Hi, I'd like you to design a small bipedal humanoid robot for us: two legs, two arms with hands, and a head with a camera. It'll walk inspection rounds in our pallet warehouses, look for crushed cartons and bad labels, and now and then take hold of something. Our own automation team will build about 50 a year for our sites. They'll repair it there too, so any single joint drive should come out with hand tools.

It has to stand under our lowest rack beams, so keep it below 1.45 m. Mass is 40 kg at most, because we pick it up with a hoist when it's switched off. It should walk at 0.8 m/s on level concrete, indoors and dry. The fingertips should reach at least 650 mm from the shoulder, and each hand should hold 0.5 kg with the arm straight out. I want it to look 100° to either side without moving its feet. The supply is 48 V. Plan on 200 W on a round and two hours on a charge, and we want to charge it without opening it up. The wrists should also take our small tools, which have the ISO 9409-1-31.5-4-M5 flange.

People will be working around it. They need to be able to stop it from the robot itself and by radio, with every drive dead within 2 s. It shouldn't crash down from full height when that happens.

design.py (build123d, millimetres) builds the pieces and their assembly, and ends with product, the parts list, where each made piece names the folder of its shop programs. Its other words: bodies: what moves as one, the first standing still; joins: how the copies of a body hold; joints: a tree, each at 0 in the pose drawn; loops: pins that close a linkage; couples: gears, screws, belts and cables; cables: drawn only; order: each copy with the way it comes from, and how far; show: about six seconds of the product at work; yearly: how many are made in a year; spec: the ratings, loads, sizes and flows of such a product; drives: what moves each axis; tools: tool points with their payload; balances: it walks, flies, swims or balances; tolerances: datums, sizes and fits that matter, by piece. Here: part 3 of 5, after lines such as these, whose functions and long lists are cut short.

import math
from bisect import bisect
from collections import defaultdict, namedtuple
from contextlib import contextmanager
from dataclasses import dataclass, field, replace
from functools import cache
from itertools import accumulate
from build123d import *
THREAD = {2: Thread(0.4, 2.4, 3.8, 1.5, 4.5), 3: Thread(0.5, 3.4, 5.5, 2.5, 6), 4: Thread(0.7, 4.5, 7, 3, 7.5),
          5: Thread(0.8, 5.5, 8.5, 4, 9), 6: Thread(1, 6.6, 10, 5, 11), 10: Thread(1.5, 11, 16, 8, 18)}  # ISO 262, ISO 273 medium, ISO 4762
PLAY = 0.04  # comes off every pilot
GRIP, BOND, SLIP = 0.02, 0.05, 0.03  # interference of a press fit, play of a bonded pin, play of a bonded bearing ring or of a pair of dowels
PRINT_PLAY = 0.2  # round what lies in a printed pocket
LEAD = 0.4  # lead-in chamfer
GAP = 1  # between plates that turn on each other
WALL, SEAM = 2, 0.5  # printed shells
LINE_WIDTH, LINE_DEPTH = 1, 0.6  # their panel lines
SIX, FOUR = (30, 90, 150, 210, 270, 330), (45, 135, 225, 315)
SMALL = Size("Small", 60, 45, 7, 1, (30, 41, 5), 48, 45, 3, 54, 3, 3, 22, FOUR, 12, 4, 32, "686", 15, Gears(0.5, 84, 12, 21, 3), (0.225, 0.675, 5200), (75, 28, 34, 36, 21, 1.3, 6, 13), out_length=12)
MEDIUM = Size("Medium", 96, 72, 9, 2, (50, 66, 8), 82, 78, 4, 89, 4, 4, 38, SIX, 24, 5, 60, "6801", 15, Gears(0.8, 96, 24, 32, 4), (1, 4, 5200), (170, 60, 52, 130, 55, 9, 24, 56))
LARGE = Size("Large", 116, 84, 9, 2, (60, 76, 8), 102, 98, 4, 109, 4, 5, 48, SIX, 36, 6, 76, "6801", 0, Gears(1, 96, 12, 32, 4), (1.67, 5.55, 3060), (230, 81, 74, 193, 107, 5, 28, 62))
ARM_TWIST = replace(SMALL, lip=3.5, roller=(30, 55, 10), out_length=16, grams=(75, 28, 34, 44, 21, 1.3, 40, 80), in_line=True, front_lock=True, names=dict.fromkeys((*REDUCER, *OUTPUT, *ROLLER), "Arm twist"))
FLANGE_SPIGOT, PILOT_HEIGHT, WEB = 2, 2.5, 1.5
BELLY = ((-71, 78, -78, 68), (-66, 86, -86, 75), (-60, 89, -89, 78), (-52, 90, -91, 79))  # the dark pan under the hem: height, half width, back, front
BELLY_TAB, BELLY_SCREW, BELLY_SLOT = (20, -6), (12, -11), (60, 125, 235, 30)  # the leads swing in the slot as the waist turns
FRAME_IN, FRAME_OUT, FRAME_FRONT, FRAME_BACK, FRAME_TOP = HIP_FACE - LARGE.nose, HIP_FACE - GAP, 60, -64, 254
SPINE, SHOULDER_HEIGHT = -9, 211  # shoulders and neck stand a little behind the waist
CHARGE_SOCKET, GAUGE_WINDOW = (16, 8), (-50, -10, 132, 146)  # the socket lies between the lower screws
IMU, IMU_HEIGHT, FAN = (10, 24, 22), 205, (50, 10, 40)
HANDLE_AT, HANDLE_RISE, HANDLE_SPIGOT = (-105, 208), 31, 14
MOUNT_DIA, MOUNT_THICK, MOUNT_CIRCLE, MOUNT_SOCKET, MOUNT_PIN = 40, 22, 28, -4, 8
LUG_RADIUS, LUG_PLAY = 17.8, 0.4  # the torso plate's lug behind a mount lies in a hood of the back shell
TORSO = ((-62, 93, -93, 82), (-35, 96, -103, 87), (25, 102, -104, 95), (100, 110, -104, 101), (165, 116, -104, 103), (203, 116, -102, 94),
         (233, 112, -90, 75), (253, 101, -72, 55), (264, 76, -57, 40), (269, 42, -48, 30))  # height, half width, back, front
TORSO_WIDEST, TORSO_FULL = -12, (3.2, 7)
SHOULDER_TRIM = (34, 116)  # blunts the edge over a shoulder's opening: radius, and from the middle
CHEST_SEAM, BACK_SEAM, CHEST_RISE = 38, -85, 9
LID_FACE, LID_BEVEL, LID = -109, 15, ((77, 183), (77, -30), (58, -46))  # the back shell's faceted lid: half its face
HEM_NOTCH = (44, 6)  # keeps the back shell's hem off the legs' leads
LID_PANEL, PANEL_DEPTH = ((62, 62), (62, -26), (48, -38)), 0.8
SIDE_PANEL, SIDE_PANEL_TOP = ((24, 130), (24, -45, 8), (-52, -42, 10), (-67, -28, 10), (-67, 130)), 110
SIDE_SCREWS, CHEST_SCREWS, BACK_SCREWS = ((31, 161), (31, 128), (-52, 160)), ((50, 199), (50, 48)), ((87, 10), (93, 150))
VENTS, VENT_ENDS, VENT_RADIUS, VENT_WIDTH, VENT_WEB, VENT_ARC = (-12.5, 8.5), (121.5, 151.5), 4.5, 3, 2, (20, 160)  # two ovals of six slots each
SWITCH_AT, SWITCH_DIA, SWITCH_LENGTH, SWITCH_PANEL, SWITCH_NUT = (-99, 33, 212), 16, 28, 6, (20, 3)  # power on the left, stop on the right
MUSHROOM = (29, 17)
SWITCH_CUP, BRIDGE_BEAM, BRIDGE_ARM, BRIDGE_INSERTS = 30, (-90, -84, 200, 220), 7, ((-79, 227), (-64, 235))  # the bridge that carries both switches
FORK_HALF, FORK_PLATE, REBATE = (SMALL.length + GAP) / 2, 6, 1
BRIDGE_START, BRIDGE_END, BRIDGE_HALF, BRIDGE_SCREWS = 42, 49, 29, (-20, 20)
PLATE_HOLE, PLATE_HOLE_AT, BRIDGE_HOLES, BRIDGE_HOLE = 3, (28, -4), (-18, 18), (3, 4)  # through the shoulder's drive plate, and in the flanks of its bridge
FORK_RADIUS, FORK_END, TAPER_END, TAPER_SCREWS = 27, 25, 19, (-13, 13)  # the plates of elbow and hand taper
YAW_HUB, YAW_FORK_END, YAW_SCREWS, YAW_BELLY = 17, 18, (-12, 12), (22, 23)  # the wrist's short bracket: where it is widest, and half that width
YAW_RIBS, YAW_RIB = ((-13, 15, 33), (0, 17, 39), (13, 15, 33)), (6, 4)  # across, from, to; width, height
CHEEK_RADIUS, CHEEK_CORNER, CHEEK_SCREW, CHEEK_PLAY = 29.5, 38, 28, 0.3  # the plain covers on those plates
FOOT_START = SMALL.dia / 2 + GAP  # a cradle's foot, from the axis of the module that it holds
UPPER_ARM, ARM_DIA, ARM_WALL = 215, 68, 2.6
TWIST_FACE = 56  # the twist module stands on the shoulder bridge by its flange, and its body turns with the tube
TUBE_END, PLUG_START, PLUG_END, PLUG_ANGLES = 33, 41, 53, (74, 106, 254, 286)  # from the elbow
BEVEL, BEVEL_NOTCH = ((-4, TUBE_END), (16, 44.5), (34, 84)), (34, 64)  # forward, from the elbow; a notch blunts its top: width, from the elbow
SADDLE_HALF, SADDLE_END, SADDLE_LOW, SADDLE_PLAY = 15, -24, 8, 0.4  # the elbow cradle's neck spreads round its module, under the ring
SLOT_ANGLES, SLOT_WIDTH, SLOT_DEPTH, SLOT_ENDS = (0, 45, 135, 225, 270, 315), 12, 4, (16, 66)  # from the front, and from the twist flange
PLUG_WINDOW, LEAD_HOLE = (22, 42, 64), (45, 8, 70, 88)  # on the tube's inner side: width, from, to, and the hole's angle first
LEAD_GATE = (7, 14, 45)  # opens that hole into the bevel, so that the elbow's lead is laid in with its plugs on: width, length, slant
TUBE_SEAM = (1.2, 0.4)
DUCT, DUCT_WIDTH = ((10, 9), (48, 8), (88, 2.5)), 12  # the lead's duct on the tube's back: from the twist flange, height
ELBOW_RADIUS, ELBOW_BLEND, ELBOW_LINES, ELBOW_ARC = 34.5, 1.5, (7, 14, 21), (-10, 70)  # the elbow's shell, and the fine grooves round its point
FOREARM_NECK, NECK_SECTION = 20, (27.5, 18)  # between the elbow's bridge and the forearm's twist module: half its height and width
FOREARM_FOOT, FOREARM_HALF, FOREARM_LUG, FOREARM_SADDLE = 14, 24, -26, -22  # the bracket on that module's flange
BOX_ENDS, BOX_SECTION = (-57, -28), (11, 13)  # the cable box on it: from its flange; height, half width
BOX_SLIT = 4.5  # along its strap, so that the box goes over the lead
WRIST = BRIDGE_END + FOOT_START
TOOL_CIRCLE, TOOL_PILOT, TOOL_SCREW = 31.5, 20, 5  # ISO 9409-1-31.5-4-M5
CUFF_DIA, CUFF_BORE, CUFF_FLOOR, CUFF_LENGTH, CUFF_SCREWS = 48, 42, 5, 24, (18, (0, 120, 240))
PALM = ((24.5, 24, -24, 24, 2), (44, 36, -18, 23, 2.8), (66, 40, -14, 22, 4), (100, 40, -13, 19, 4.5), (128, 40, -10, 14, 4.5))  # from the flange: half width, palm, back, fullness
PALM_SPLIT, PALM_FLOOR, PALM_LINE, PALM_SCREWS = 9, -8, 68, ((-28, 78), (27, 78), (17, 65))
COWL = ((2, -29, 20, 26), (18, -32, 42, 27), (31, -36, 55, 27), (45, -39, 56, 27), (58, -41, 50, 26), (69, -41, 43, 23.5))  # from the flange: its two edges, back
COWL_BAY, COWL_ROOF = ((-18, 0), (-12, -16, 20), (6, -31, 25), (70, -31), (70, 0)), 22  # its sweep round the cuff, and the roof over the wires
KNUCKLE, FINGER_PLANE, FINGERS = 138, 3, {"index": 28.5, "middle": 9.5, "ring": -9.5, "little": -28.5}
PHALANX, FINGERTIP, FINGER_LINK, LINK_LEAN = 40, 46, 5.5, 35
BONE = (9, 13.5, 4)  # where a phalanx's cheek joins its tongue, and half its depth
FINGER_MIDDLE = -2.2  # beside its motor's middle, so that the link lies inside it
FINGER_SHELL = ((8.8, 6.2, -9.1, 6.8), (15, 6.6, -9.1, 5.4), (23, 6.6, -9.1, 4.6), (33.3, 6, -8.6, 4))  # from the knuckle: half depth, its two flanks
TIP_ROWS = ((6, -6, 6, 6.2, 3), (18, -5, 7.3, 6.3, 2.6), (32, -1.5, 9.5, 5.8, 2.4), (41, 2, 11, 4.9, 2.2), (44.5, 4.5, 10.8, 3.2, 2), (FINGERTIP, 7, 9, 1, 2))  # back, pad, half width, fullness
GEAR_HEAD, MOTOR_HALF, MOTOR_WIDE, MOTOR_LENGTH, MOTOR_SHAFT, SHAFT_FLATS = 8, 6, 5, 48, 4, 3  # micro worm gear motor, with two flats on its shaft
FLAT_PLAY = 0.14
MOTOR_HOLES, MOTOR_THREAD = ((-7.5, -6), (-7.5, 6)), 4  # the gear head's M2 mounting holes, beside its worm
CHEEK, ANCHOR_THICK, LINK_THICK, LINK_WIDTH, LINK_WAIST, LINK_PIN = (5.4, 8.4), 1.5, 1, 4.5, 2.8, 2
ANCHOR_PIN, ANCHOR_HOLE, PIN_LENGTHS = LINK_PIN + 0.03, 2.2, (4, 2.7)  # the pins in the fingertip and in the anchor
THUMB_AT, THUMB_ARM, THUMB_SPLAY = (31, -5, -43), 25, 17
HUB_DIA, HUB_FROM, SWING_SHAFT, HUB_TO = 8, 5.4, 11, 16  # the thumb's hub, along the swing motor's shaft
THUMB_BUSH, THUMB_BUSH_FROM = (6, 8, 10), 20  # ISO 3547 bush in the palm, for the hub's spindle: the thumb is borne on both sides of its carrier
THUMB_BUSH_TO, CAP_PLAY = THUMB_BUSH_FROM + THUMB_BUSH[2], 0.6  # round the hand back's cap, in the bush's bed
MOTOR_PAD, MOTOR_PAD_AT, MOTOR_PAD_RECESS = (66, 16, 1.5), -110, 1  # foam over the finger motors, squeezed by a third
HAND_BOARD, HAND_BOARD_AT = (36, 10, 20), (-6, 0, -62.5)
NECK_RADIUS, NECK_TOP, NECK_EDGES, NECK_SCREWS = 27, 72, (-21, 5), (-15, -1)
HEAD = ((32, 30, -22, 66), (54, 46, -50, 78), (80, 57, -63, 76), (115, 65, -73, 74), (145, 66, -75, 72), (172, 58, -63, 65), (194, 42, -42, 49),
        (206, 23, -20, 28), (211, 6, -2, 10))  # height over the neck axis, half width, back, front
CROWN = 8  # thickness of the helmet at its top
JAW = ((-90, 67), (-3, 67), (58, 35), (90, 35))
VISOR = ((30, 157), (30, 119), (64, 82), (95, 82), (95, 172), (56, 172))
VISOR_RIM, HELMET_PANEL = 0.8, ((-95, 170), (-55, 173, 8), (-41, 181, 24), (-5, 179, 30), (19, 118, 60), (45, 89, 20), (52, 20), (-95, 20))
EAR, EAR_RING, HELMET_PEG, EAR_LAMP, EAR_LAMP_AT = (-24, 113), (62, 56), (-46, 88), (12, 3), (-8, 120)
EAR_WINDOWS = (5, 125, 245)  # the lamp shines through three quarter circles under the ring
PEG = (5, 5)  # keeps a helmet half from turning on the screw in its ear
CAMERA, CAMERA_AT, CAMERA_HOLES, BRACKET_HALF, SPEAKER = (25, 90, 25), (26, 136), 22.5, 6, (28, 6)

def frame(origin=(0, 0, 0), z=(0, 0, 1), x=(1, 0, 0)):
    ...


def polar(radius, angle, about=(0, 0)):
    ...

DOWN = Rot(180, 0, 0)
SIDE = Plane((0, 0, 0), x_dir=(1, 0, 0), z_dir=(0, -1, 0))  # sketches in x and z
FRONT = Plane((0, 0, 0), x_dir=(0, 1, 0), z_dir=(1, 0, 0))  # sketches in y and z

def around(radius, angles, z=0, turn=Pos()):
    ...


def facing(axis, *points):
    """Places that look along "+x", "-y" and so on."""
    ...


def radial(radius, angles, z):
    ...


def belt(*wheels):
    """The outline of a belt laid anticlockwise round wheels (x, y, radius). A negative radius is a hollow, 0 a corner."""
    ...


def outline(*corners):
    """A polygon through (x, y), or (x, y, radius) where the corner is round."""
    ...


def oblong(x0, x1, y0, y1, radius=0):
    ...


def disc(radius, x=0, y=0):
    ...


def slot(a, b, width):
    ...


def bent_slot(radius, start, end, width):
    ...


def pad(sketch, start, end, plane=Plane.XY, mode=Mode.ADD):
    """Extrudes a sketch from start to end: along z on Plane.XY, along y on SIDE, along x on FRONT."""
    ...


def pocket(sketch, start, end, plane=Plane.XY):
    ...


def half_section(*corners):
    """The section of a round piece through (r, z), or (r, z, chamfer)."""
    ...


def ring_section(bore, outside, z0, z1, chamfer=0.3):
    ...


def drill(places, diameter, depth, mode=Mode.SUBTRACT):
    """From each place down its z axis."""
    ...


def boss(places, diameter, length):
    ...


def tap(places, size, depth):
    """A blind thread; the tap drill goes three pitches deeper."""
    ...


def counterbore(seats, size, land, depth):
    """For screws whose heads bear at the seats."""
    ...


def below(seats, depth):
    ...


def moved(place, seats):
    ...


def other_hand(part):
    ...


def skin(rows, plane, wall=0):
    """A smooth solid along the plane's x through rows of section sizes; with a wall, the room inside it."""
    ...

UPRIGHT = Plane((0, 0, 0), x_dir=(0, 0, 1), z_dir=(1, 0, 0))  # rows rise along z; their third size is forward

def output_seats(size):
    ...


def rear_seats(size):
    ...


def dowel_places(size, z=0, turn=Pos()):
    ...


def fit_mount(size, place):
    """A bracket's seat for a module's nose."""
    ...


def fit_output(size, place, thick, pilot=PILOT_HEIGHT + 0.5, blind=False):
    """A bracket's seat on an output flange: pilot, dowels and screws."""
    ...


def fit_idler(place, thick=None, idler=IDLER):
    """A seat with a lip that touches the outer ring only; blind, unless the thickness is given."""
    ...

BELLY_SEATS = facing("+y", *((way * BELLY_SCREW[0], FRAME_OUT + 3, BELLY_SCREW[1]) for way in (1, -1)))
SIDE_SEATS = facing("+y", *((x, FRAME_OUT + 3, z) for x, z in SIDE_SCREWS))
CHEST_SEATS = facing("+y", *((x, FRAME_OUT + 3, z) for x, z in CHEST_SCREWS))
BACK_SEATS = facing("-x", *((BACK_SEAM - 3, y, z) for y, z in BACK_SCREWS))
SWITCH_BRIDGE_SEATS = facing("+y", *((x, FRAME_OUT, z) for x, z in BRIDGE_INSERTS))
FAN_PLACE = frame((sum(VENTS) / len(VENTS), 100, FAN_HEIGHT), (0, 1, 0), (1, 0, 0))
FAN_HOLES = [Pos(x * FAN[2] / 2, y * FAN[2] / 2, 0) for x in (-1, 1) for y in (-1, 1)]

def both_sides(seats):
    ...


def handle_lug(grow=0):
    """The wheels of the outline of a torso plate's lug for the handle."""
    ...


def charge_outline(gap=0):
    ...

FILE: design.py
# ================================================================ torso shells
@cache
def torso_skin(wall=0):
    rows = [(z, -half, half, back, front, *(TORSO_FULL if z < 260 else (2.4, 2.8)), TORSO_WIDEST) for z, half, back, front in TORSO]
    return skin(rows, UPRIGHT, wall)


def torso_wall(x0, x1, y0=-200):
    """The part of the shell between two seams."""
    add(torso_skin())
    add(torso_skin(WALL), mode=Mode.SUBTRACT)
    pad(oblong(x0, x1, y0, 200), -100, 300, mode=Mode.INTERSECT)
    pocket(belt((SPINE, 0, 35.5), (SPINE - 19, 13, 21), (SPINE - 19, -13, 21)), FRAME_TOP, 300)
    pocket(slot((SPINE, 0), (SPINE - 36, 0), 22), FRAME_TOP, 300)  # the neck's cables
    hem = TORSO[0][0]
    pocket(outline((-20, hem - 1), (100, hem - 1), (100, hem + CHEST_RISE)), -200, 200, SIDE)  # clears the raised thighs


def inside(solid, places, diameter, length):
    """Bosses that rise from their places along z, and end in the wall of a shell."""
    for place in places:
        add(solid & Solid.make_cylinder(diameter / 2, length, Plane(place)))


def panel_line(corners, floor, within):
    """A groove round an outline seen from the side, down to the skin floor."""
    rim = outline(*corners).outer_wire()
    with BuildPart(mode=Mode.PRIVATE) as groove:
        pad((Face(rim.offset_2d(LINE_WIDTH)) - Face(rim)) & within, -1, 130, SIDE)
        add(floor, mode=Mode.SUBTRACT)
    return groove.part


def vent_half():
    """The upper half of an oval, about the middle of its round end."""
    top, bottom = -VENT_WEB - VENT_WIDTH / 2, (VENT_ENDS[0] - VENT_ENDS[1] + VENT_WEB + VENT_WIDTH) / 2
    return [bent_slot(VENT_RADIUS, *VENT_ARC, VENT_WIDTH), *(slot((x, bottom), (x, top), VENT_WIDTH) for x in (-VENT_RADIUS, VENT_RADIUS))]


def make_side_shell(side):
    """Its fan draws through a duct from the vents alone; the air leaves at neck and hem."""
    half = FAN[0] / 2
    with BuildPart() as duct:
        pad(oblong(-half, half, -half, half, 3) - oblong(WALL - half, half - WALL, WALL - half, half - WALL, 6), 0, 30, Plane(FAN_PLACE))
        boss([place * DOWN for place in moved(FAN_PLACE, FAN_HOLES)], 7, 30)
        add(torso_skin(WALL / 2), mode=Mode.INTERSECT)
    with BuildPart() as shell:
        torso_wall(BACK_SEAM, CHEST_SEAM - SEAM, SEAM / 2)
        add(panel_line(SIDE_PANEL, torso_skin(LINE_DEPTH), oblong(BACK_SEAM, CHEST_SEAM, TORSO[0][0], SIDE_PANEL_TOP)), mode=Mode.SUBTRACT)
        inside(torso_skin(WALL / 2), below(SIDE_SEATS, 3), 10, 70)
        add(duct.part)
        for y, z in BACK_SCREWS:
            add(torso_skin(WALL / 2) & Solid.extrude(Pos(BACK_SEAM, 0, 0) * FRONT.location * slot((y, z), (y + 30, z), 9), (9, 0, 0)))
        counterbore(SIDE_SEATS, 3, 3, 70)
        drill(below(BACK_SEATS, 3), 4, 6)
        drill([place * DOWN for place in moved(FAN_PLACE, FAN_HOLES)], 2.3, 7)
        pocket(disc(MEDIUM.dia / 2 + 1, SPINE, SHOULDER_HEIGHT), FRAME_OUT, 130, SIDE)
        pocket(disc(SHOULDER_TRIM[0], SPINE, SHOULDER_TRIM[1]), SHOULDER_HEIGHT, 300)
        for x in VENTS:
            for z, turn in zip(VENT_ENDS, (180, 0)):
                for opening in vent_half():
                    pocket(Pos(x, z) * Rot(0, 0, turn) * opening, FAN_PLACE.position.Y + 4, 130, SIDE)
        pocket(disc(2.5, -9, 103), FRAME_OUT, 130, SIDE)
        pocket(slot((BACK_SEAM, 222), (-72, 222), 13), 85, 130, SIDE)  # the arm's cable
    return shell.part if side == "left" else other_hand(shell.part)


def make_belly_pan(side):
    """Half of the pan that closes the torso round the waist module; it hangs on the torso plate by a tab."""
    rows, floor = [(z, -half, half, back, front, *TORSO_FULL, TORSO_WIDEST) for z, half, back, front in BELLY], BELLY[0][0] + WALL
    room = [(z + WALL, y0 + WALL, y1 - WALL, back + WALL, front - WALL, *more) for z, y0, y1, back, front, *more in rows]
    with BuildPart() as pan:
        add(skin(rows, UPRIGHT))
        add(skin(room, UPRIGHT), mode=Mode.SUBTRACT)
        pad(oblong(-200, 200, SEAM / 2, 200), -100, 0, mode=Mode.INTERSECT)
        pad(outline((-BELLY_TAB[0], floor), (BELLY_TAB[0], floor), (*BELLY_TAB, 4), (-BELLY_TAB[0], BELLY_TAB[1], 4)), FRAME_OUT, FRAME_OUT + 3, SIDE)
        for opening in (disc(MEDIUM.dia / 2 + 1.5), bent_slot(*BELLY_SLOT)):
            pocket(opening, -100, 0)
        drill(BELLY_SEATS, THREAD[3].clearance, 3)
    return pan.part if side == "left" else other_hand(pan.part)


def make_chest_shell():
    with BuildPart() as shell:
        torso_wall(CHEST_SEAM, 200)
        inside(torso_skin(WALL / 2), below(both_sides(CHEST_SEATS), 3), 10, 70)
        counterbore(both_sides(CHEST_SEATS), 3, 3, 70)
        pocket(disc(MEDIUM.dia / 2 + 1, SPINE, SHOULDER_HEIGHT), -130, 130, SIDE)
    return shell.part


SWITCH_SEATS = dict(zip(("Power switch", "Stop switch"), both_sides(facing("-x", SWITCH_AT))))


def whole(half):
    return outline(*half, *((-y, z) for y, z in half[::-1]))


def lid(wall=0):
    """A frustum with bevels of 45 degrees, which run into the torso's skin."""
    rims = [whole(LID).outer_wire().offset_2d(grow - wall / 2 + 0.5, kind=Kind.INTERSECTION) for grow in (0, LID_BEVEL)]
    return Solid.make_loft([Pos(LID_FACE + wall + x, 0, 0) * FRONT.location * rim for x, rim in zip((0, LID_BEVEL, 2 * LID_BEVEL), (*rims, rims[1]))], ruled=True)

def make_back_shell():
    """Also the battery's door, with windows for its gauge and its charger. It comes off over the two switches, and carries no lead. Two hoods cover the handle's lugs."""
    hood = belt(*handle_lug(MOUNT_DIA / 2 - LUG_RADIUS), (0, 140, 0))
    with BuildPart() as shell:
        add([torso_skin(), lid()])
        add(torso_skin(WALL), mode=Mode.SUBTRACT)
        add(lid(WALL), mode=Mode.SUBTRACT)
        pad(oblong(-200, BACK_SEAM - SEAM, -200, 200), -100, 300, mode=Mode.INTERSECT)
        pocket(whole(LID_PANEL), LID_FACE, LID_FACE + PANEL_DEPTH, FRONT)
        for window in (oblong(*GAUGE_WINDOW, 2), charge_outline(3)):
            pocket(window, LID_FACE, LID_FACE + WALL, FRONT)
        pocket(oblong(-HEM_NOTCH[0] / 2, HEM_NOTCH[0] / 2, TORSO[0][0] - 10, TORSO[0][0] + HEM_NOTCH[1], 5), LID_FACE, BACK_SEAM, FRONT)
        for seat in both_sides(BACK_SEATS):
            y, z = seat.position.Y, seat.position.Z
            add(torso_skin(WALL / 2) & Solid.extrude(Pos(BACK_SEAM - SEAM, 0, 0) * FRONT.location * slot((y, z), (y + math.copysign(30, y), z), 10), (-25, 0, 0)))
        boss(both_sides(BACK_SEATS), 8, 3)
        counterbore(both_sides(BACK_SEATS), 3, 3, 25)
        for way in (1, -1):
            pocket(oblong(way * (FRAME_IN - 1), way * (FRAME_OUT + MOUNT_THICK + 1), HANDLE_AT[1] - MOUNT_DIA / 2 - 3, 260, 2), -200, 0, FRONT)
            pad(hood & oblong(-200, BRIDGE_BEAM[0] - SEAM, 0, 300), way * (FRAME_IN - LUG_PLAY - WALL), way * FRAME_IN, SIDE)
            pad(hood & oblong(-200, BACK_SEAM - SEAM, 0, 300), way * FRAME_IN, way * (FRAME_OUT - LUG_PLAY), SIDE)
            pocket(belt(*handle_lug(LUG_PLAY), (0, 150, 0)), way * (FRAME_IN - LUG_PLAY), way * FRAME_OUT, SIDE)
        drill(below(SWITCH_SEATS.values(), -10), SWITCH_CUP + 2 * SEAM, 25)
    return shell.part


def make_switch_bridge():
    """Screwed between the torso plates; its two cups stand in the holes of the battery's door."""
    (face, front, low, high), ears = BRIDGE_BEAM, [(x, z, 4.5) for x, z in BRIDGE_INSERTS[::-1]]
    with BuildPart() as bridge:
        pad(oblong(*BRIDGE_BEAM), -FRAME_IN, FRAME_IN, SIDE)
        for way in (1, -1):
            pad(belt((front, low, 0), *ears, (face, high, 0), (face, low, 0)), way * (FRAME_IN - BRIDGE_ARM), way * FRAME_IN, SIDE)
        boss(SWITCH_SEATS.values(), SWITCH_CUP, front - SWITCH_AT[0])
        drill(below(SWITCH_SEATS.values(), SWITCH_PANEL), SWITCH_NUT[0] + 4, SWITCH_LENGTH)
        drill(SWITCH_SEATS.values(), SWITCH_DIA + 2 * PRINT_PLAY, SWITCH_PANEL)
        drill(both_sides(below(SWITCH_BRIDGE_SEATS, LARGE.plate)), 4, 5)
    return bridge.part


def make_panel_switch(mushroom):
    r, top = MUSHROOM[0] / 2, MUSHROOM[1]
    button = ((7, top - 9), (r, top - 7), (r, top, 2.5), (0, top)) if mushroom else ((7, 3.5, 0.8), (0, 3.5))
    with BuildPart() as switch:
        revolve(half_section((0, -SWITCH_LENGTH), (SWITCH_DIA / 2, -SWITCH_LENGTH), (SWITCH_DIA / 2, 0), (9.5, 0), (9.5, 1.5, 0.5), (7, 1.5), *button), Axis.Z)
    return switch.part


def make_switch_nut():
    with BuildPart() as nut:
        pad(disc(SWITCH_NUT[0] / 2) - disc(SWITCH_DIA / 2), -SWITCH_NUT[1], 0)
    return nut.part


# ================================================================ arms
# A small joint is drawn about its middle: z along the module's axis, x toward the limb's end.
CRADLE_MODULE = Pos(0, 0, FORK_HALF)
FORK_PLATES = {"drive": Pos(0, 0, FORK_HALF), "idler": DOWN * Pos(0, 0, FORK_HALF)}
TWIST_JOINT = frame((TWIST_FACE, 0, 0), (1, 0, 0), (0, 0, -1))  # the tube's frame in the shoulder's fork: x forward, y inward, z toward the elbow
TWIST_MODULE = frame((0, 0, 0), (0, 0, -1), (0, 1, 0))  # in the tube
FOREARM_JOINT = frame((BRIDGE_END + FOREARM_NECK + SMALL.length, 0, 0), (1, 0, 0), (0, 0, -1))  # in the elbow's fork
FOREARM_MODULE = FOREARM_JOINT * Rot(0, 0, -90)
NECK_LAND, FOOT_LAND = FOREARM_NECK + 1, FOREARM_FOOT - SMALL.plate  # by which their screws are longer than the usual ones
CHEEK_SEAT = Pos(CHEEK_SCREW, 0, FORK_PLATE + WALL)
TOOL_FLANGE = frame((BRIDGE_END, 0, 0), (1, 0, 0), (0, 0, -1))
WRIST_JOINT = Pos(WRIST, 0, 0) * Rot(-90, 0, 0)  # the pitch joint, in the yaw joint
PLUG_SEATS = radial(ARM_DIA / 2, PLUG_ANGLES, UPPER_ARM - TWIST_FACE - (PLUG_START + PLUG_END) / 2)  # in the tube, whose x is forward
ELBOW_IN_TUBE = frame((0, 0, UPPER_ARM - TWIST_FACE), (0, -1, 0), (0, 0, 1))


def cradle_foot(size):
    """The flange that a cradle stands on."""
    return frame((-FOOT_START - size.plate, 0, 0), (1, 0, 0), (0, 0, -1))


def fork_seats(screws):
    return [Pos((BRIDGE_START + BRIDGE_END) / 2, y, REBATE + 2) for y in screws]


def ring_outline(start, half, radius=SMALL.rim):
    return belt((0, 0, radius), (-start, half, 0), (-start, -half, 0))


def cradle_ring(start, half):
    pad(ring_outline(start, half), FORK_HALF - SMALL.nose, FORK_HALF - GAP)
    fit_mount(SMALL, CRADLE_MODULE)


def make_cradle(size):
    """An angle that stands on a flange of that size and holds a small module across it."""
    half = size.out_circle / 2 + 7
    with BuildPart() as cradle:
        pad(belt((0, 0, half), (half, FORK_HALF - GAP, 0), (-half, FORK_HALF - GAP, 0)), -FOOT_START - size.plate, -FOOT_START, FRONT)
        cradle_ring(FOOT_START, half)
        fit_output(size, cradle_foot(size), size.plate, size.plate)
    return cradle.part


def make_forearm_bracket():
    """A round boss on the twist flange, a plate with a saddle round the wrist's yaw module, and the ring that holds it."""
    half, top, flange = FOREARM_HALF, FORK_HALF - GAP, cradle_foot(SMALL) * Pos(0, 0, -FOOT_LAND)
    with BuildPart() as bracket:
        pad(belt((0, 0, half - 2), (12, top, 0), (-12, top, 0)), -FOOT_START - FOREARM_FOOT, -FOOT_START, FRONT)
        pad(outline((-half, FOREARM_LUG, 10), (half, FOREARM_LUG, 10), (half, top), (-half, top)), -FOOT_START - SMALL.plate, FOREARM_SADDLE, FRONT)
        pocket(disc(SMALL.dia / 2 + SADDLE_PLAY), FOREARM_LUG, top)
        cradle_ring(FOOT_START, half)
        drill([flange * DOWN], SMALL.pilot, FOREARM_FOOT + 2)
        drill(moved(flange, dowel_places(SMALL, 0, DOWN)), SMALL.dowel, FOREARM_FOOT + 2)
        counterbore(moved(cradle_foot(SMALL), output_seats(SMALL)), 3, SMALL.land + FOOT_LAND, SMALL.plate)
    return bracket.part


def make_elbow_cradle():
    """Its foot is a plug for the upper arm's tube. A deep neck runs from it into a saddle, which carries the ring."""
    plug, top, face = disc(ARM_DIA / 2 - ARM_WALL - PLAY / 2) & oblong(-SADDLE_HALF, SADDLE_HALF, -ARM_DIA, ARM_DIA), FORK_HALF - GAP, SEAM - TUBE_END
    with BuildPart() as cradle:
        pad(plug, -PLUG_END, -PLUG_START, FRONT)
        pad(plug & oblong(-SADDLE_HALF, SADDLE_HALF, SADDLE_LOW, top), -PLUG_START, face, FRONT)
        pad((ring_outline(-face, SADDLE_HALF) & oblong(face, SADDLE_END, -ARM_DIA, ARM_DIA)) - disc(SMALL.dia / 2 + SADDLE_PLAY), SADDLE_LOW, top)
        cradle_ring(-face, SADDLE_HALF)
        pocket(oblong(-11, 11, -14, SADDLE_LOW - 2, 6), -PLUG_END, -PLUG_START, FRONT)
        tap(below(moved(ELBOW_IN_TUBE.inverse(), PLUG_SEATS), ARM_WALL), 3, 7)
    return cradle.part


def make_wrist_cradle():
    """Its foot is also the bridge of the wrist's yaw fork."""
    half = FORK_HALF + REBATE
    with BuildPart() as cradle:
        pad(outline((-half, -YAW_FORK_END, 2), (half, -YAW_FORK_END, 2), (half, FORK_HALF - GAP), (-half, FORK_HALF - GAP)), BRIDGE_START - WRIST, -FOOT_START, FRONT)
        cradle_ring(FOOT_START, half)
        pocket(oblong(-15, 15, -10, 12, 6), BRIDGE_START - WRIST, -FOOT_START, FRONT)
        for plate in FORK_PLATES.values():
            tap(below(moved(WRIST_JOINT.inverse() * plate, fork_seats(YAW_SCREWS)), 2), 3, 7)
    return cradle.part


def fork_bearing(driven):
    if driven:
        fit_output(SMALL, Pos(), FORK_PLATE)
    else:
        fit_idler(DOWN)


def plate_outline(end, grow=0):
    return belt((0, 0, FORK_RADIUS + grow), (BRIDGE_END - 4, 4 - end, 4 + grow), (BRIDGE_END - 4, end - 4, 4 + grow))


def plate_hollow(end):
    return belt((0, 0, FORK_RADIUS - 2.5), (BRIDGE_START - 7, 7 - end, 4), (BRIDGE_START - 7, end - 7, 4)) - disc(17)


def plate_end(screws):
    """The rebate and the screws that join a plate to its bridge."""
    pocket(oblong(BRIDGE_START, BRIDGE_END + 1, -FORK_RADIUS, FORK_RADIUS), 0, REBATE)
    counterbore(fork_seats(screws), 3, 2, FORK_PLATE)


def make_fork_plate(driven):
    with BuildPart() as plate:
        pad(plate_outline(FORK_END), 0, FORK_PLATE)
        plate_end(BRIDGE_SCREWS)
        pocket(plate_hollow(FORK_END), 0, FORK_PLATE - 2.5)
        if driven:
            drill([Pos(*PLATE_HOLE_AT, FORK_PLATE)], PLATE_HOLE, FORK_PLATE)
        fork_bearing(driven)
    return plate.part


def make_tapered_plate(driven):
    """For elbow and hand, with a thread for its cheek."""
    with BuildPart() as plate:
        pad(plate_outline(TAPER_END), 0, FORK_PLATE)
        plate_end(TAPER_SCREWS)
        pocket(plate_hollow(TAPER_END) - disc(4, CHEEK_SCREW), 0, FORK_PLATE - 2.5)
        drill(below([CHEEK_SEAT], WALL), 3, FORK_PLATE)
        fork_bearing(driven)
    return plate.part


def make_wrist_plate(driven):
    """A short bracket with a slim hub; ribs stiffen the one that carries the torque."""
    (x, half), end = YAW_BELLY, YAW_FORK_END
    with BuildPart() as plate:
        pad(belt((0, 0, YAW_HUB), (x, 10 - half, 10), (BRIDGE_END - 4, 4 - end, 4), (BRIDGE_END - 4, end - 4, 4), (x, half - 10, 10)), 0, FORK_PLATE)
        plate_end(YAW_SCREWS)
        for y, start, stop in YAW_RIBS * driven:
            pad(slot((start, y), (stop, y), YAW_RIB[0]), FORK_PLATE, FORK_PLATE + YAW_RIB[1])
        fork_bearing(driven)
    return plate.part


def countersink(seats, depth):
    """For M3 screws to ISO 10642, flush at the seats."""
    with Locations(*seats):
        add(Solid.revolve(half_section((0, 1), (3.4, 1), (3.4, 0), (1.7, -1.7), (1.7, -depth - 1), (0, -depth - 1)), 360, Axis.Z), mode=Mode.SUBTRACT)


def cheek_cap(shape):
    """Covers a tapered plate and its screws."""
    with BuildPart() as cap:
        pad(shape, REBATE + CHEEK_PLAY, FORK_PLATE + WALL)
        fillet(cap.faces().sort_by(Axis.Z)[-1].edges(), 2)
        pocket(plate_outline(TAPER_END, CHEEK_PLAY), 0, FORK_PLATE)
        countersink([CHEEK_SEAT], WALL)
    return cap.part


def make_wrist_cheek():
    return cheek_cap(plate_outline(TAPER_END, CHEEK_PLAY + WALL))


def make_elbow_cheek(side):
    """For that side of either elbow. Its skirt meets the other's under the joint, and closes the gap between shell and bridge."""
    r, end = CHEEK_RADIUS, BRIDGE_END + CHEEK_PLAY + WALL
    shape = belt((0, 0, r), (CHEEK_CORNER - 3, 8 - r, 8), (end - 6, 4 - TAPER_END, 6), (end - 6, TAPER_END - 4, 6), (CHEEK_CORNER - 3, r - 8, 8))
    with BuildPart() as cheek:
        add(cheek_cap(shape))
        pad(shape & oblong(24, BRIDGE_START - CHEEK_PLAY, r - 3.5, r + 1), SEAM / 2 - FORK_HALF, FORK_PLATE - 1)
    return cheek.part if side == "left" else other_hand(cheek.part)


def make_elbow_shell(side):
    """For that side of either elbow: half a drum round the module, whose back runs into the upper arm's tube."""
    half, mouth, r = FORK_HALF - SEAM, TUBE_END - CHEEK_PLAY, ELBOW_RADIUS
    with BuildPart() as shell:
        pad(ring_outline(mouth + 3, SADDLE_HALF + 1.5, r), 0, half)
        fillet(shell.faces().sort_by(Axis.Z)[-1].edges(), ELBOW_BLEND)
        pad(disc(ARM_DIA / 2) & oblong(0, ARM_DIA, 0, half - ELBOW_BLEND), -mouth, 0, FRONT)
        pocket(oblong(-ARM_DIA, -mouth, -r, r), 0, half)
        pocket(ring_outline(TUBE_END, SADDLE_HALF, SMALL.rim + PRINT_PLAY / 2), 0, half)
        for z in ELBOW_LINES:
            groove = half_section((r - LINE_DEPTH, z - LINE_WIDTH / 2), (r + 1, z - LINE_WIDTH / 2), (r + 1, z + LINE_WIDTH / 2), (r - LINE_DEPTH, z + LINE_WIDTH / 2))
            revolve(Rot(0, 0, ELBOW_ARC[0]) * groove, Axis.Z, ELBOW_ARC[1] - ELBOW_ARC[0], mode=Mode.SUBTRACT)
    return shell.part if side == "left" else other_hand(shell.part)


def bridge_blank(shape, screws):
    pad(shape, BRIDGE_START, BRIDGE_END, FRONT)
    for plate in FORK_PLATES.values():
        tap(below(moved(plate, fork_seats(screws)), 2), 3, 7)


def tapered_bridge(high, wide, radius):
    """As narrow as the tapered plates at its ends, and twice high over twice wide in its middle."""
    corners = ((TAPER_END - 2, -FORK_HALF - REBATE, 2), (high, -wide, radius), (high, wide, radius), (TAPER_END - 2, FORK_HALF + REBATE, 2))
    bridge_blank(outline(*corners, *((-y, -z, r) for y, z, r in corners)), TAPER_SCREWS)


def make_shoulder_bridge():
    """Joins the shoulder's plates, and carries the twist module by its flange."""
    with BuildPart() as bridge:
        pad(oblong(-BRIDGE_HALF, BRIDGE_HALF, -FORK_HALF - REBATE, FORK_HALF + REBATE, 12), BRIDGE_END, TWIST_FACE, FRONT)
        bridge_blank(oblong(-BRIDGE_HALF, BRIDGE_HALF, -FORK_HALF - REBATE, FORK_HALF + REBATE, 4), BRIDGE_SCREWS)
        for way in (1, -1):
            pocket(slot((way * 20.5, -11), (way * 20.5, 11), 11), BRIDGE_START, TWIST_FACE - 3, FRONT)
        fit_output(SMALL, TWIST_JOINT * DOWN, TWIST_FACE - BRIDGE_START, TWIST_FACE - BRIDGE_START)
        for z in BRIDGE_HOLES:
            drill(both_sides(facing("+y", ((BRIDGE_START + BRIDGE_END) / 2, BRIDGE_HALF, z))), *BRIDGE_HOLE)
    return bridge.part


def make_elbow_bridge():
    """Joins the elbow's plates; its hollow neck carries the forearm's twist module by its back."""
    (high, wide), end = NECK_SECTION, BRIDGE_END + FOREARM_NECK
    with BuildPart() as bridge:
        pad(oblong(-high, high, -wide, wide, 4) - disc(9, high + 2) - disc(9, -high - 2), BRIDGE_END, end, FRONT)
        tapered_bridge(high, wide + 2, 4)
        pocket(oblong(-18, 18, 2.5 - wide, wide - 2.5, 7.5), BRIDGE_START, end - SMALL.land, FRONT)
        drill([FOREARM_MODULE * Pos(0, 0, -SMALL.length)], SMALL.stub, SMALL.land)
        counterbore(below(moved(FOREARM_MODULE, rear_seats(SMALL)), -NECK_LAND), 3, SMALL.land + NECK_LAND, SMALL.plate)
    return bridge.part


def make_tool_flange():
    with BuildPart() as flange:
        tapered_bridge(CUFF_DIA / 2, 10, 40)
        drill([TOOL_FLANGE], TOOL_PILOT, BRIDGE_END - BRIDGE_START)
        drill(moved(TOOL_FLANGE, around(TOOL_CIRCLE / 2, (0, *FOUR))), TOOL_SCREW, BRIDGE_END - BRIDGE_START)  # the first is for the dowel
    return flange.part


BOX_PLACE = FOREARM_MODULE * Rot(0, 0, -60)
BOX_SEATS = around(SMALL.circle / 2, (-30, 30), SMALL.land - SMALL.nose)


def make_arm_tube(side):
    """The upper arm in one piece: slotted round the twist module, which is screwed to its floor, and bevelled where the forearm folds against it."""
    r, elbow, floor = ARM_DIA / 2, UPPER_ARM - TWIST_FACE, ARM_TWIST.length
    seat, end, stop, under = r - ARM_WALL, elbow - TUBE_END, elbow - PLUG_END, floor + SMALL.land
    bevel = [(x, elbow - back) for x, back in BEVEL]
    (hole_angle, hole_width, _, hole_end), (gate_width, gate_length, slant) = LEAD_HOLE, LEAD_GATE
    with BuildPart() as tube:
        revolve(half_section((SMALL.stub / 2, floor, LEAD), (seat, floor), (seat, GAP, LEAD), (r, GAP, 0.8), (r, end, LEAD), (seat, end, LEAD), (seat, stop), (seat - 0.6, stop),
                             (seat - 0.6, under), (SMALL.stub / 2, under)), Axis.Z)
        pocket(outline(*bevel, (r + 1, bevel[-1][1]), (r + 1, end + 1), (bevel[0][0], end + 1)), -r, r, SIDE)
        pocket(slot((0, elbow - BEVEL_NOTCH[1]), (0, end), BEVEL_NOTCH[0]), 0, r, FRONT)
        for angle, width, start, finish in (*((angle, SLOT_WIDTH, *SLOT_ENDS) for angle in SLOT_ANGLES), LEAD_HOLE):
            pocket(slot((start + width / 2, 0), (finish - width / 2, 0), width), -SLOT_DEPTH, 1, Plane(radial(r, [angle], 0)[0]))
        pocket(Pos(hole_end - hole_width / 2, 0) * slot((0, 0), polar(gate_length, slant), gate_width), -SLOT_DEPTH, 1, Plane(radial(r, [hole_angle], 0)[0]))
        pocket(oblong(-PLUG_WINDOW[0] / 2, PLUG_WINDOW[0] / 2, *PLUG_WINDOW[1:], 3.2), 0, r, SIDE)
        pocket(oblong(-TUBE_SEAM[0] / 2, TUBE_SEAM[0] / 2, -r - 1, TUBE_SEAM[1] - r), SLOT_ENDS[1] - 1, end)
        drill(moved(TWIST_MODULE, rear_seats(ARM_TWIST)), THREAD[3].clearance, SMALL.land)
        countersink(PLUG_SEATS, ARM_WALL)
    return tube.part if side == "left" else other_hand(tube.part)


def make_lead_duct(side):
    """Bonded on the tube's back. The shoulder's lead goes in at its top, and leaves by its inner flank for the twist module's plug."""
    r, half, (start, high), (turn, _), (end, _) = ARM_DIA / 2, DUCT_WIDTH / 2, *DUCT
    with BuildPart() as duct:
        pad(outline((2 - r, start), *((-r - rise, z, 1.5) for z, rise in DUCT), (2 - r, end)), -half, half, SIDE)
        pocket(oblong(2.5 - r - high, 0, 1.5 - half, half - 1.5, 1), start, turn)
        pocket(oblong(2.5 - r - high, 0, 0, half), turn - 20, turn)
        pocket(disc(r + BOND), start, end)
    return duct.part if side == "left" else other_hand(duct.part)


def make_cable_box():
    """Beside the forearm's plug: the lead turns in it toward the wrist. A strap holds it on the twist module's shoulder; drawn in that module's frame."""
    r, shoulder, (start, end), (high, half) = SMALL.dia / 2, -SMALL.nose, BOX_ENDS, BOX_SECTION
    with BuildPart() as box:
        pad(outline((r - 8, -half - 2), (r + high, -half, 3), (r + high, half, 3), (r - 8, half + 2)), start, end)
        chamfer(box.faces().filter_by(Axis.Z).edges(), 1)
        pad(disc(r + 2.3) & oblong(0, 2 * r, -half, half), end - WALL, shoulder)
        pad(disc(r + 2.3) & oblong(r - 11, 2 * r, -18, 18), shoulder, shoulder + SMALL.land)
        pocket(disc(r + 0.3), start, shoulder)
        pocket(disc(SMALL.nose_dia / 2 + 0.5), shoulder, 0)
        pocket(oblong(r - 8, r + high - 1.5, WALL - half, half - WALL, 2), start + 1.5, end - WALL)
        pocket(oblong(r - 8, r + high - 3, start + 1.5, start + 12, 1), -r, r, SIDE)
        pocket(oblong(r + 2.5, r + high - 2, -7, 7, 2), end - WALL, end)
        pocket(oblong(0, r + high / 2, -BOX_SLIT / 2, BOX_SLIT / 2), end - WALL, 0)
        drill(facing("+y", (r + 3, r, end - 6)), 3, 2 * r)
        drill(BOX_SEATS, THREAD[3].clearance, SMALL.land)
    return box.part


# ================================================================ hand: -z toward the fingertips, +x toward the thumb, +y out of its back
CUFF_SEATS = radial(CUFF_DIA / 2, CUFF_SCREWS[1], -CUFF_SCREWS[0])
TOOL_SEATS = around(TOOL_CIRCLE / 2, FOUR, -CUFF_FLOOR, DOWN)
PALM_SEATS = facing("+y", *((x, PALM_SPLIT + 3, -d) for x, d in PALM_SCREWS))
FINGER_PLACES = {name: frame((x, FINGER_PLANE, -KNUCKLE), (-1, 0, 0), (0, 0, -1)) for name, x in FINGERS.items()}  # x along the finger, which bends toward y
SWING_PLACE = frame(THUMB_AT, (0, 0, -1), (1, 0, 0))
THUMB_PLACE = Pos(THUMB_ARM, 0, -MOTOR_WIDE - 3) * Rot(0, -THUMB_SPLAY, 0) * frame((0, 0, -MOTOR_LENGTH - 6), (0, 1, 0), (0, 0, -1))  # in the carrier
MOTOR_PAD_PLACE = facing("-y", (0, PALM_SPLIT + MOTOR_PAD_RECESS, MOTOR_PAD_AT))[0]
HAND_PLUG = facing("+z", (36, 17, -31))[0]
THUMB_EXIT = frame((50, 15.5, -59), (1, 0, -1), (0, 1, 0))
LINK_BASE = polar(FINGER_LINK, 90 + LINK_LEAN)  # on the gear head
LINK_TIP = polar(FINGER_LINK, -90 - LINK_LEAN)  # on the fingertip
LINK_LENGTH = math.hypot(PHALANX, LINK_BASE[1] - LINK_TIP[1])
ANCHOR_FACE = -MOTOR_WIDE - ANCHOR_THICK
ANCHOR_SEATS = [Pos(*at, ANCHOR_FACE) * DOWN for at in MOTOR_HOLES]
LINK_FACE = ANCHOR_FACE - 0.2
TONGUE, TIP_PIN = (-3.4, 0.8), 10


def make_hand_cuff():
    r, pilot = CUFF_DIA / 2, (TOOL_PILOT - PLAY) / 2
    with BuildPart() as cuff:
        revolve(half_section((6, PILOT_HEIGHT), (pilot, PILOT_HEIGHT, LEAD), (pilot, 0), (r, 0, 0.8), (r, -CUFF_LENGTH, LEAD), (CUFF_BORE / 2, -CUFF_LENGTH, LEAD),
                             (CUFF_BORE / 2, -CUFF_FLOOR), (6, -CUFF_FLOOR)), Axis.Z)
        drill(TOOL_SEATS, THREAD[TOOL_SCREW].clearance, CUFF_FLOOR)
        drill([Pos(TOOL_CIRCLE / 2, 0, 0)], TOOL_SCREW - GRIP, CUFF_FLOOR)
        drill(CUFF_SEATS, THREAD[3].clearance, 4)
    return cuff.part


ALONG_HAND = Plane((0, 0, 0), x_dir=(0, 0, -1), z_dir=(0, 1, 0))  # rows run toward the fingertips; their width counts toward the little finger


@cache
def palm_skin(wall=0):
    return skin([(d, -half, half, palm, back, full, full, 1) for d, half, palm, back, full in PALM], ALONG_HAND, wall)


def palm_line():
    """The panel line between the palm and the heel of the hand."""
    with BuildPart() as line:
        pad(oblong(-50, 50, -40, PALM_SPLIT), -PALM_LINE - LINE_WIDTH, -PALM_LINE)
        add(palm_skin(LINE_DEPTH), mode=Mode.SUBTRACT)
    return line.part


def motor_outline(gap=0):
    """A gear motor seen along its shaft."""
    return outline((GEAR_HEAD + gap, -GEAR_HEAD - gap, GEAR_HEAD - 0.1), (GEAR_HEAD + gap, GEAR_HEAD + gap, GEAR_HEAD - 0.1), (-10 - gap, GEAR_HEAD + gap), (-10 - gap, MOTOR_HALF + gap),
                   (-MOTOR_LENGTH - gap, MOTOR_HALF + gap), (-MOTOR_LENGTH - gap, -MOTOR_HALF - gap), (-10 - gap, -MOTOR_HALF - gap), (-10 - gap, -GEAR_HEAD - gap))


def controller_outline(gap=0):
    (wide, _, long), (x, _, z) = HAND_BOARD, HAND_BOARD_AT
    return oblong(x - wide / 2 - gap, x + wide / 2 + gap, z - long / 2 - gap, z + long / 2 + gap, 1)


def motor_pad_outline(gap=0):
    wide, long, _ = MOTOR_PAD
    return oblong(-wide / 2 - gap, wide / 2 + gap, -long / 2 - gap, long / 2 + gap, 2)


def make_motor_pad():
    with BuildPart() as foam:
        pad(motor_pad_outline(), 0, MOTOR_PAD[2])
    return foam.part


def make_palm(side):
    (x, y, z), wide, long, encoder = THUMB_AT, MOTOR_WIDE + PRINT_PLAY, MOTOR_LENGTH + PRINT_PLAY, MOTOR_LENGTH - 5 - PRINT_PLAY
    with BuildPart() as palm:
        add(palm_skin())
        add(palm_line(), mode=Mode.SUBTRACT)
        pad(disc(CUFF_BORE / 2 - 0.2), -PALM[0][0], -CUFF_FLOOR - 6.5)
        pocket(oblong(-50, 50, PALM_SPLIT, 40), -KNUCKLE, -PALM[0][0] - 6)
        pocket(disc(11), -PALM[0][0] - 10, 0)
        for middle in FINGERS.values():
            pocket(oblong(middle - wide, middle + wide, FINGER_PLANE - MOTOR_HALF, 20), -KNUCKLE, long - KNUCKLE)
            pocket(oblong(middle - wide - 1, middle + wide + 1, FINGER_PLANE - MOTOR_HALF, 20), encoder - KNUCKLE, long - KNUCKLE)
        pocket(oblong(x - long, x - 10, y - MOTOR_HALF, 20), z - wide, z + wide)
        pocket(oblong(x - long, x - encoder, y - MOTOR_HALF, 20), z - wide - 1, z + wide + 1)
        pocket(oblong(x - 10 - PRINT_PLAY, 50, -30, 20), z - HUB_TO - 1, z + wide)  # the thumb's swing
        pocket(oblong(x - 12, 50, -30, 20), z - HUB_TO - 1, z - wide)
        pocket(slot((x, y), (x, 20), THUMB_BUSH[0] + 1), z - THUMB_BUSH_FROM, z - HUB_TO)
        pocket(slot((x, y), (x, 20), THUMB_BUSH[1]), z - THUMB_BUSH_TO - PRINT_PLAY, z - THUMB_BUSH_FROM + PRINT_PLAY)  # the bed of the thumb's bush
        pocket(controller_outline(0.3), -HAND_BOARD[1] / 2, 20, SIDE)
        pocket(oblong(-33, 33, MOTOR_LENGTH - KNUCKLE, -82.5), PALM_FLOOR, 20, SIDE)  # the motors' leads
        for way in (1, -1):
            pocket(oblong(way * 5, way * 21, -86, -70), PALM_FLOOR, 20, SIDE)
        drill(below(PALM_SEATS, 3), 2.3, 9)
        drill(CUFF_SEATS, 2.3, 12)
    return palm.part if side == "left" else other_hand(palm.part)


def make_hand_back(side):
    """Clamps the motors and the thumb's bush in the palm. Its cowl sweeps round the cuff into a wing for the plug, and runs out flush with the back."""
    (bush_x, bush_y, bush_z), bush, collar = THUMB_AT, THUMB_BUSH[1] / 2, PALM[0][0] + 6.3
    with BuildPart() as back:
        add(palm_skin())
        pocket(oblong(-70, 70, -40, 40), 2 - COWL[-1][0], 0)
        add(skin([(d, -thumb, -little, -10, top, 4.2, 2, PALM_SPLIT - 3) for d, little, thumb, top in COWL], ALONG_HAND))
        pocket(oblong(-70, 70, -40, PALM_SPLIT), -KNUCKLE, 0)
        pocket(outline(*COWL_BAY), 0, 40, SIDE)
        pocket(disc(CUFF_DIA / 2 + SEAM), -collar, 0)
        pocket(slot((-4.5, 0), (4.5, 0), CUFF_DIA + 2 * SEAM), -collar, SEAM - CUFF_LENGTH)
        drill([seat * DOWN for seat in CUFF_SEATS[1:2]], 7, 12)
        pocket(oblong(-20, 14, -60, -38, 3), PALM_SPLIT, COWL_ROOF, SIDE)
        pocket(oblong(10, 43, -57, -38, 3), PALM_SPLIT + WALL, COWL_ROOF, SIDE)
        for x, top in ((-8, COWL_ROOF), (15, PALM_SPLIT + 1)):  # two posts hold the swing motor down against its torque
            pad(oblong(x, x + 5, THUMB_AT[2] - 4, THUMB_AT[2] + 4), THUMB_AT[1] + MOTOR_HALF, top, SIDE)
        pad(oblong(bush_x - bush + CAP_PLAY, bush_x + bush - CAP_PLAY, bush_y + bush - 0.6, PALM_SPLIT + 1) - disc(bush, bush_x, bush_y),
            bush_z - THUMB_BUSH_TO + CAP_PLAY, bush_z - THUMB_BUSH_FROM - CAP_PLAY)
        pocket(motor_pad_outline(0.5), 0, MOTOR_PAD_RECESS, Plane(MOTOR_PAD_PLACE))
        drill([HAND_PLUG], 8, 8)
        drill([THUMB_EXIT * Pos(0, 0, 3)], 4, 17)
        counterbore(PALM_SEATS, 3, 3, 20)
    return back.part if side == "left" else other_hand(back.part)


def make_hand_controller():
    with BuildPart() as unit:
        pad(controller_outline(), -HAND_BOARD[1] / 2, HAND_BOARD[1] / 2, SIDE)
    return unit.part


def make_hand_plug():
    with BuildPart() as plug:
        revolve(half_section((0, -8), (4 - BOND, -8), (4 - BOND, 0), (5.5, 0), (5.5, 3), (4.5, 3), (4.5, 6), (5.5, 6), (5.5, 13, 0.8), (0, 13)), Axis.Z)
    return plug.part


def make_finger_motor():
    with BuildPart() as motor:
        pad(motor_outline(), -MOTOR_WIDE, MOTOR_WIDE)
        pad(oblong(-MOTOR_LENGTH, 5 - MOTOR_LENGTH, -MOTOR_HALF, MOTOR_HALF), -MOTOR_WIDE - 1, MOTOR_WIDE + 1)  # encoder
        drill([Pos(0, 0, MOTOR_WIDE)], MOTOR_SHAFT + 0.1, 2 * MOTOR_WIDE - 1)
        drill(below(ANCHOR_SEATS, ANCHOR_THICK), 2, MOTOR_THREAD)
    return motor.part


def make_motor_shaft(end):
    r = MOTOR_SHAFT / 2
    with BuildPart() as shaft:
        pad(disc(r), 1.1 - MOTOR_WIDE, MOTOR_WIDE)
        pad(disc(r) & oblong(-SHAFT_FLATS / 2, SHAFT_FLATS / 2, -2 * r, 2 * r), MOTOR_WIDE, end)
    return shaft.part


def shaft_socket():
    """Both flats of a motor's shaft drive it; the set screw takes up the play, and keeps the piece on."""
    flat, end = (SHAFT_FLATS + FLAT_PLAY) / 2, (MOTOR_SHAFT + PLAY) / 2
    return oblong(-flat, flat, -end, end, 0.8)


SET_SEAT = frame((0, -SHAFT_FLATS / 2 - 4, sum(CHEEK) / 2), (0, -1, 0), (1, 0, 0))
HUB_SEAT = facing("-x", (-SHAFT_FLATS / 2 - 4, 0, -(HUB_FROM + SWING_SHAFT) / 2))[0]


def make_phalanx():
    """The finger's bone: a cheek on the motor's shaft, and a tongue that carries the fingertip."""
    start, end, half = BONE
    with BuildPart() as phalanx:
        pad(belt((0, 0, 5.5), (start, -half, 0), (start, half, 0)), CHEEK[0] - 0.2, CHEEK[1] + 0.2)
        pad(oblong(start, end, -half, half), TONGUE[0], CHEEK[1] + 0.2)
        pad(slot((end, 0), (PHALANX, 0), 2 * half), *TONGUE)
        pocket(Rot(0, 0, 90) * shaft_socket(), MOTOR_WIDE, CHEEK[1] + 1)
        drill([Pos(PHALANX, 0, TONGUE[1])], 3.1, TONGUE[1] - TONGUE[0])
        drill([SET_SEAT * Pos(0, 0, 1)], 2, 5)
    return phalanx.part


def make_finger_shell():
    """Bonded on the bone. The link lies in a slit, open to the palm, behind its flank."""
    _, end, half = (size + 0.1 for size in BONE)
    with BuildPart() as shell:
        add(skin([(x, -deep, deep, z0, z1, 2.6, 3.6, FINGER_MIDDLE) for x, deep, z0, z1 in FINGER_SHELL], Plane.XY))
        pocket(oblong(0, PHALANX, -half, half), TONGUE[0] - 0.1, TONGUE[1] + 0.1)
        pocket(oblong(0, end, -half, half), TONGUE[0], 10)
        pocket(outline((0, 1.5), (27, -4.2), (27, 10), (0, 10)), LINK_FACE - LINK_THICK - 0.3, LINK_FACE + 0.3)
        pocket(outline((0, 3.5), (27, 3.5, 3), (27, -10), (PHALANX, -10), (PHALANX, 10), (0, 10)), -12, LINK_FACE + 0.3)
    return shell.part

def make_fingertip():
    """Bends a little toward its rounded end."""
    with BuildPart() as tip:
        add(skin([(x, y0, y1, FINGER_MIDDLE - half, FINGER_MIDDLE + half, n, n, FINGER_MIDDLE) for x, y0, y1, half, n in TIP_ROWS], Plane.XY))
        pad(belt((0, 0, 5), (*LINK_TIP, 2.6)) + belt((0, 0, 5), (7, -3.4, 0), (7, 3.4, 0)), ANCHOR_FACE, ANCHOR_FACE + TIP_PIN)
        pocket(oblong(-10, 5.2, -10, 10), TONGUE[0] - 0.3, TONGUE[1] + 0.3)
        drill([Pos(0, 0, ANCHOR_FACE) * DOWN], 3 + BOND, TIP_PIN)
        drill([Pos(*LINK_TIP, ANCHOR_FACE) * DOWN], LINK_PIN, 5)
    return tip.part


def make_finger_link():
    with BuildPart() as link:
        pad(slot((0, 0), (LINK_LENGTH, 0), LINK_WAIST), -LINK_THICK, 0)
        for eye, neck in ((0, 6), (LINK_LENGTH, LINK_LENGTH - 6)):
            pad(belt((eye, 0, LINK_WIDTH / 2), (neck, 0, LINK_WAIST / 2 - 0.2)), -LINK_THICK, 0)
        drill([Pos(), Pos(LINK_LENGTH, 0, 0)], LINK_PIN + 0.1, LINK_THICK)
    return link.part


def make_link_anchor():
    """Screwed to the gear head, it carries the link's fixed pin."""
    with BuildPart() as anchor:
        pad(belt((*MOTOR_HOLES[0], 2.3), (*LINK_BASE, 2.7), (*MOTOR_HOLES[1], 2.3)), ANCHOR_FACE, -MOTOR_WIDE)
        drill(ANCHOR_SEATS, ANCHOR_HOLE, ANCHOR_THICK)
        drill([Pos(*LINK_BASE, -MOTOR_WIDE)], LINK_PIN, ANCHOR_THICK)
    return anchor.part


def make_link_pin(diameter, length):
    """Its head lies at z = 0."""
    with BuildPart() as pin:
        revolve(half_section((0, -0.8), (1.9, -0.8, 0.2), (1.9, 0), (diameter / 2, 0), (diameter / 2, length, 0.2), (0, length)), Axis.Z)
    return pin.part


def make_thumb_hub():
    """Bonded in the carrier; its spindle runs in the palm's bush."""
    spindle = (THUMB_BUSH[0] - PLAY) / 2
    with BuildPart() as hub:
        revolve(half_section((0, -THUMB_BUSH_TO), (spindle, -THUMB_BUSH_TO, 0.3), (spindle, -HUB_TO), (HUB_DIA / 2, -HUB_TO, 0.3), (HUB_DIA / 2, -HUB_FROM, 0.3), (0, -HUB_FROM)), Axis.Z)
        pocket(shaft_socket(), -SWING_SHAFT - 0.3, -HUB_FROM)
        drill([HUB_SEAT], 2, 5)
    return hub.part


def make_thumb_bush():
    with BuildPart() as bush:
        revolve(ring_section(*THUMB_BUSH[:2], -THUMB_BUSH_TO, -THUMB_BUSH_FROM, 0.2), Axis.Z)
    return bush.part


def make_thumb_carrier():
    """Swings about z on the swing motor's shaft, and holds the thumb's motor in a sleeve."""
    sleeve = Plane(THUMB_PLACE)
    with BuildPart() as carrier:
        pad(belt((0, 0, HUB_DIA / 2 + 2.5), (THUMB_ARM, 0, 6)), -HUB_TO, -HUB_FROM)
        pad(oblong(-MOTOR_LENGTH - 3, -12, -MOTOR_HALF - 2.2, MOTOR_HALF + 2.2, 2), -MOTOR_WIDE - 3, MOTOR_WIDE + 3, sleeve)
        pocket(oblong(-MOTOR_LENGTH, 0, -MOTOR_HALF - PRINT_PLAY, MOTOR_HALF + PRINT_PLAY), -MOTOR_WIDE - 1 - PRINT_PLAY, MOTOR_WIDE + 1 + PRINT_PLAY, sleeve)
        drill([Pos()], HUB_DIA + PRINT_PLAY, HUB_TO)
        drill([HUB_SEAT * Pos(0, 0, 3)], THREAD[2].clearance, 5)
        pocket(oblong(-MOTOR_LENGTH + 0.5, -MOTOR_LENGTH + 4.5, -MOTOR_HALF - 3, MOTOR_HALF + 3, 0), -2, 2, sleeve)  # the motor's lead
    return carrier.part


# ================================================================ neck and head, from the neck's pitch axis
NECK_JOINT = frame((0, 0, 0), (0, 1, 0), (0, 0, 1))
NECK_SEATS = [Pos(NECK_TOP - 5, x, REBATE + 2) for x in NECK_SCREWS]  # in the drive plate, whose y is forward
HELMET_SEATS = facing("+y", *((x, BRACKET_HALF + 3, z) for x, z in (EAR, HELMET_PEG)))
CAMERA_SEATS = facing("-x", *((CAMERA_AT[0] - 6, y, CAMERA_AT[1]) for y in (-CAMERA_HOLES, CAMERA_HOLES)))
EAR_LAMP_PLACE = facing("+y", (EAR_LAMP_AT[0], BRACKET_HALF, EAR_LAMP_AT[1]))[0]
SPEAKER_PLACE = facing("+x", (CAMERA_AT[0], 0, 96))[0]


def make_neck_plate(driven):
    back, front = NECK_EDGES
    with BuildPart() as plate:
        pad(belt((0, 0, NECK_RADIUS), (40, back - 40, -40), (NECK_TOP - 3, back + 3, 3), (NECK_TOP - 3, front - 3, 3), (50, front + 30, -30)), 0, FORK_PLATE)
        pocket(oblong(NECK_TOP - 10, NECK_TOP + 1, -40, 40), 0, REBATE)
        pocket(disc(NECK_RADIUS - 2.5) - disc(17), 0, FORK_PLATE - 2.5)
        counterbore(NECK_SEATS, 3, 2, FORK_PLATE)
        fork_bearing(driven)
    return plate.part if driven else other_hand(plate.part)


def make_head_bracket():
    """Bridges the neck plates, and carries camera, speaker and helmet."""
    front, top, half = CAMERA_AT[0], CAMERA_AT[1] + 8, FORK_HALF + REBATE
    with BuildPart() as bracket:
        pad(outline((NECK_EDGES[0], NECK_TOP - 10), (NECK_EDGES[1], NECK_TOP - 10), (front, 80), (front, top), (front - 6, top), (HELMET_PEG[0] + 14, EAR[1] + 8, 8),
                    (HELMET_PEG[0] - 10, HELMET_PEG[1] - 4, 6)), -BRACKET_HALF, BRACKET_HALF, SIDE)
        pocket(outline((-34, 88, 6), (-14, 77, 6), (2, 77, 6), (17, 87, 6), (17, 128, 6)), -BRACKET_HALF, BRACKET_HALF, SIDE)
        pad(oblong(*NECK_EDGES, NECK_TOP - 10, NECK_TOP), -half, half, SIDE)
        pad(oblong(front - 6, front, top - 16, top), -half, half, SIDE)
        tap(below(both_sides(moved(NECK_JOINT * FORK_PLATES["drive"], NECK_SEATS)), 2), 3, 7)
        for seat, dia in zip(below(HELMET_SEATS, 3), (3, PEG[0])):
            drill([seat], dia, 2 * BRACKET_HALF)
        drill(CAMERA_SEATS, THREAD[3].clearance, 6)
    return bracket.part


@cache
def head_skin(wall=0):
    return skin([(z, -half, half, back, front, 2.4, 2.4, min(4 + max(80 - z, 0) / 3, (back + front) / 2 + 4)) for z, half, back, front in HEAD], UPRIGHT, wall)


def visor_outline(grow):
    return outline(*((x, z, 4) for x, z in VISOR)).outer_wire().offset_2d(grow) if grow else outline(*((x, z, 4) for x, z in VISOR)).outer_wire()


def make_helmet(side):
    with BuildPart() as ledge:  # the visor is bonded on it, inside a raised rim
        add(head_skin(-VISOR_RIM))
        add(head_skin(2 * WALL), mode=Mode.SUBTRACT)
        pad(Face(visor_outline(3)) - Face(visor_outline(-3)), -80, 80, SIDE, Mode.INTERSECT)
    with BuildPart() as helmet:
        add(head_skin())
        add(head_skin(WALL) & Solid.make_cylinder(100, HEAD[-1][0] - CROWN), mode=Mode.SUBTRACT)
        add(panel_line(HELMET_PANEL, head_skin(LINE_DEPTH), oblong(-90, 90, JAW[-1][1], HEAD[-1][0])), mode=Mode.SUBTRACT)
        add(ledge.part)
        add(visor_blank(0.3), mode=Mode.SUBTRACT)
        pocket(Face(visor_outline(-3)), -80, 80, SIDE)
        pocket(outline(*JAW, (JAW[-1][0], 0), (JAW[0][0], 0)), -80, 80, SIDE)
        pocket(oblong(-100, 100, -100, 0.15), 0, 250)
        inside(head_skin(WALL / 2), below(HELMET_SEATS, 3), 9.5, 70)
        counterbore(HELMET_SEATS[:1], 3, 3, 70)
        boss(below(HELMET_SEATS[1:], 3), PEG[0] - PRINT_PLAY, PEG[1])
        add(ear_blank(0.2), mode=Mode.SUBTRACT)
        for a in EAR_WINDOWS:
            pocket(Pos(EAR) * bent_slot(sum(EAR_RING) / 4, a, a + 90, 1.6), 40, 80, SIDE)
    return helmet.part if side == "left" else other_hand(helmet.part)


def visor_blank(grow):
    with BuildPart() as blank:
        pad(Face(visor_outline(grow)), -80, 80, SIDE)
        add(head_skin(1.8), mode=Mode.SUBTRACT)
    return blank.part


def make_visor():
    with BuildPart() as visor:
        add(visor_blank(0))
        add(head_skin(), mode=Mode.INTERSECT)
    return visor.part
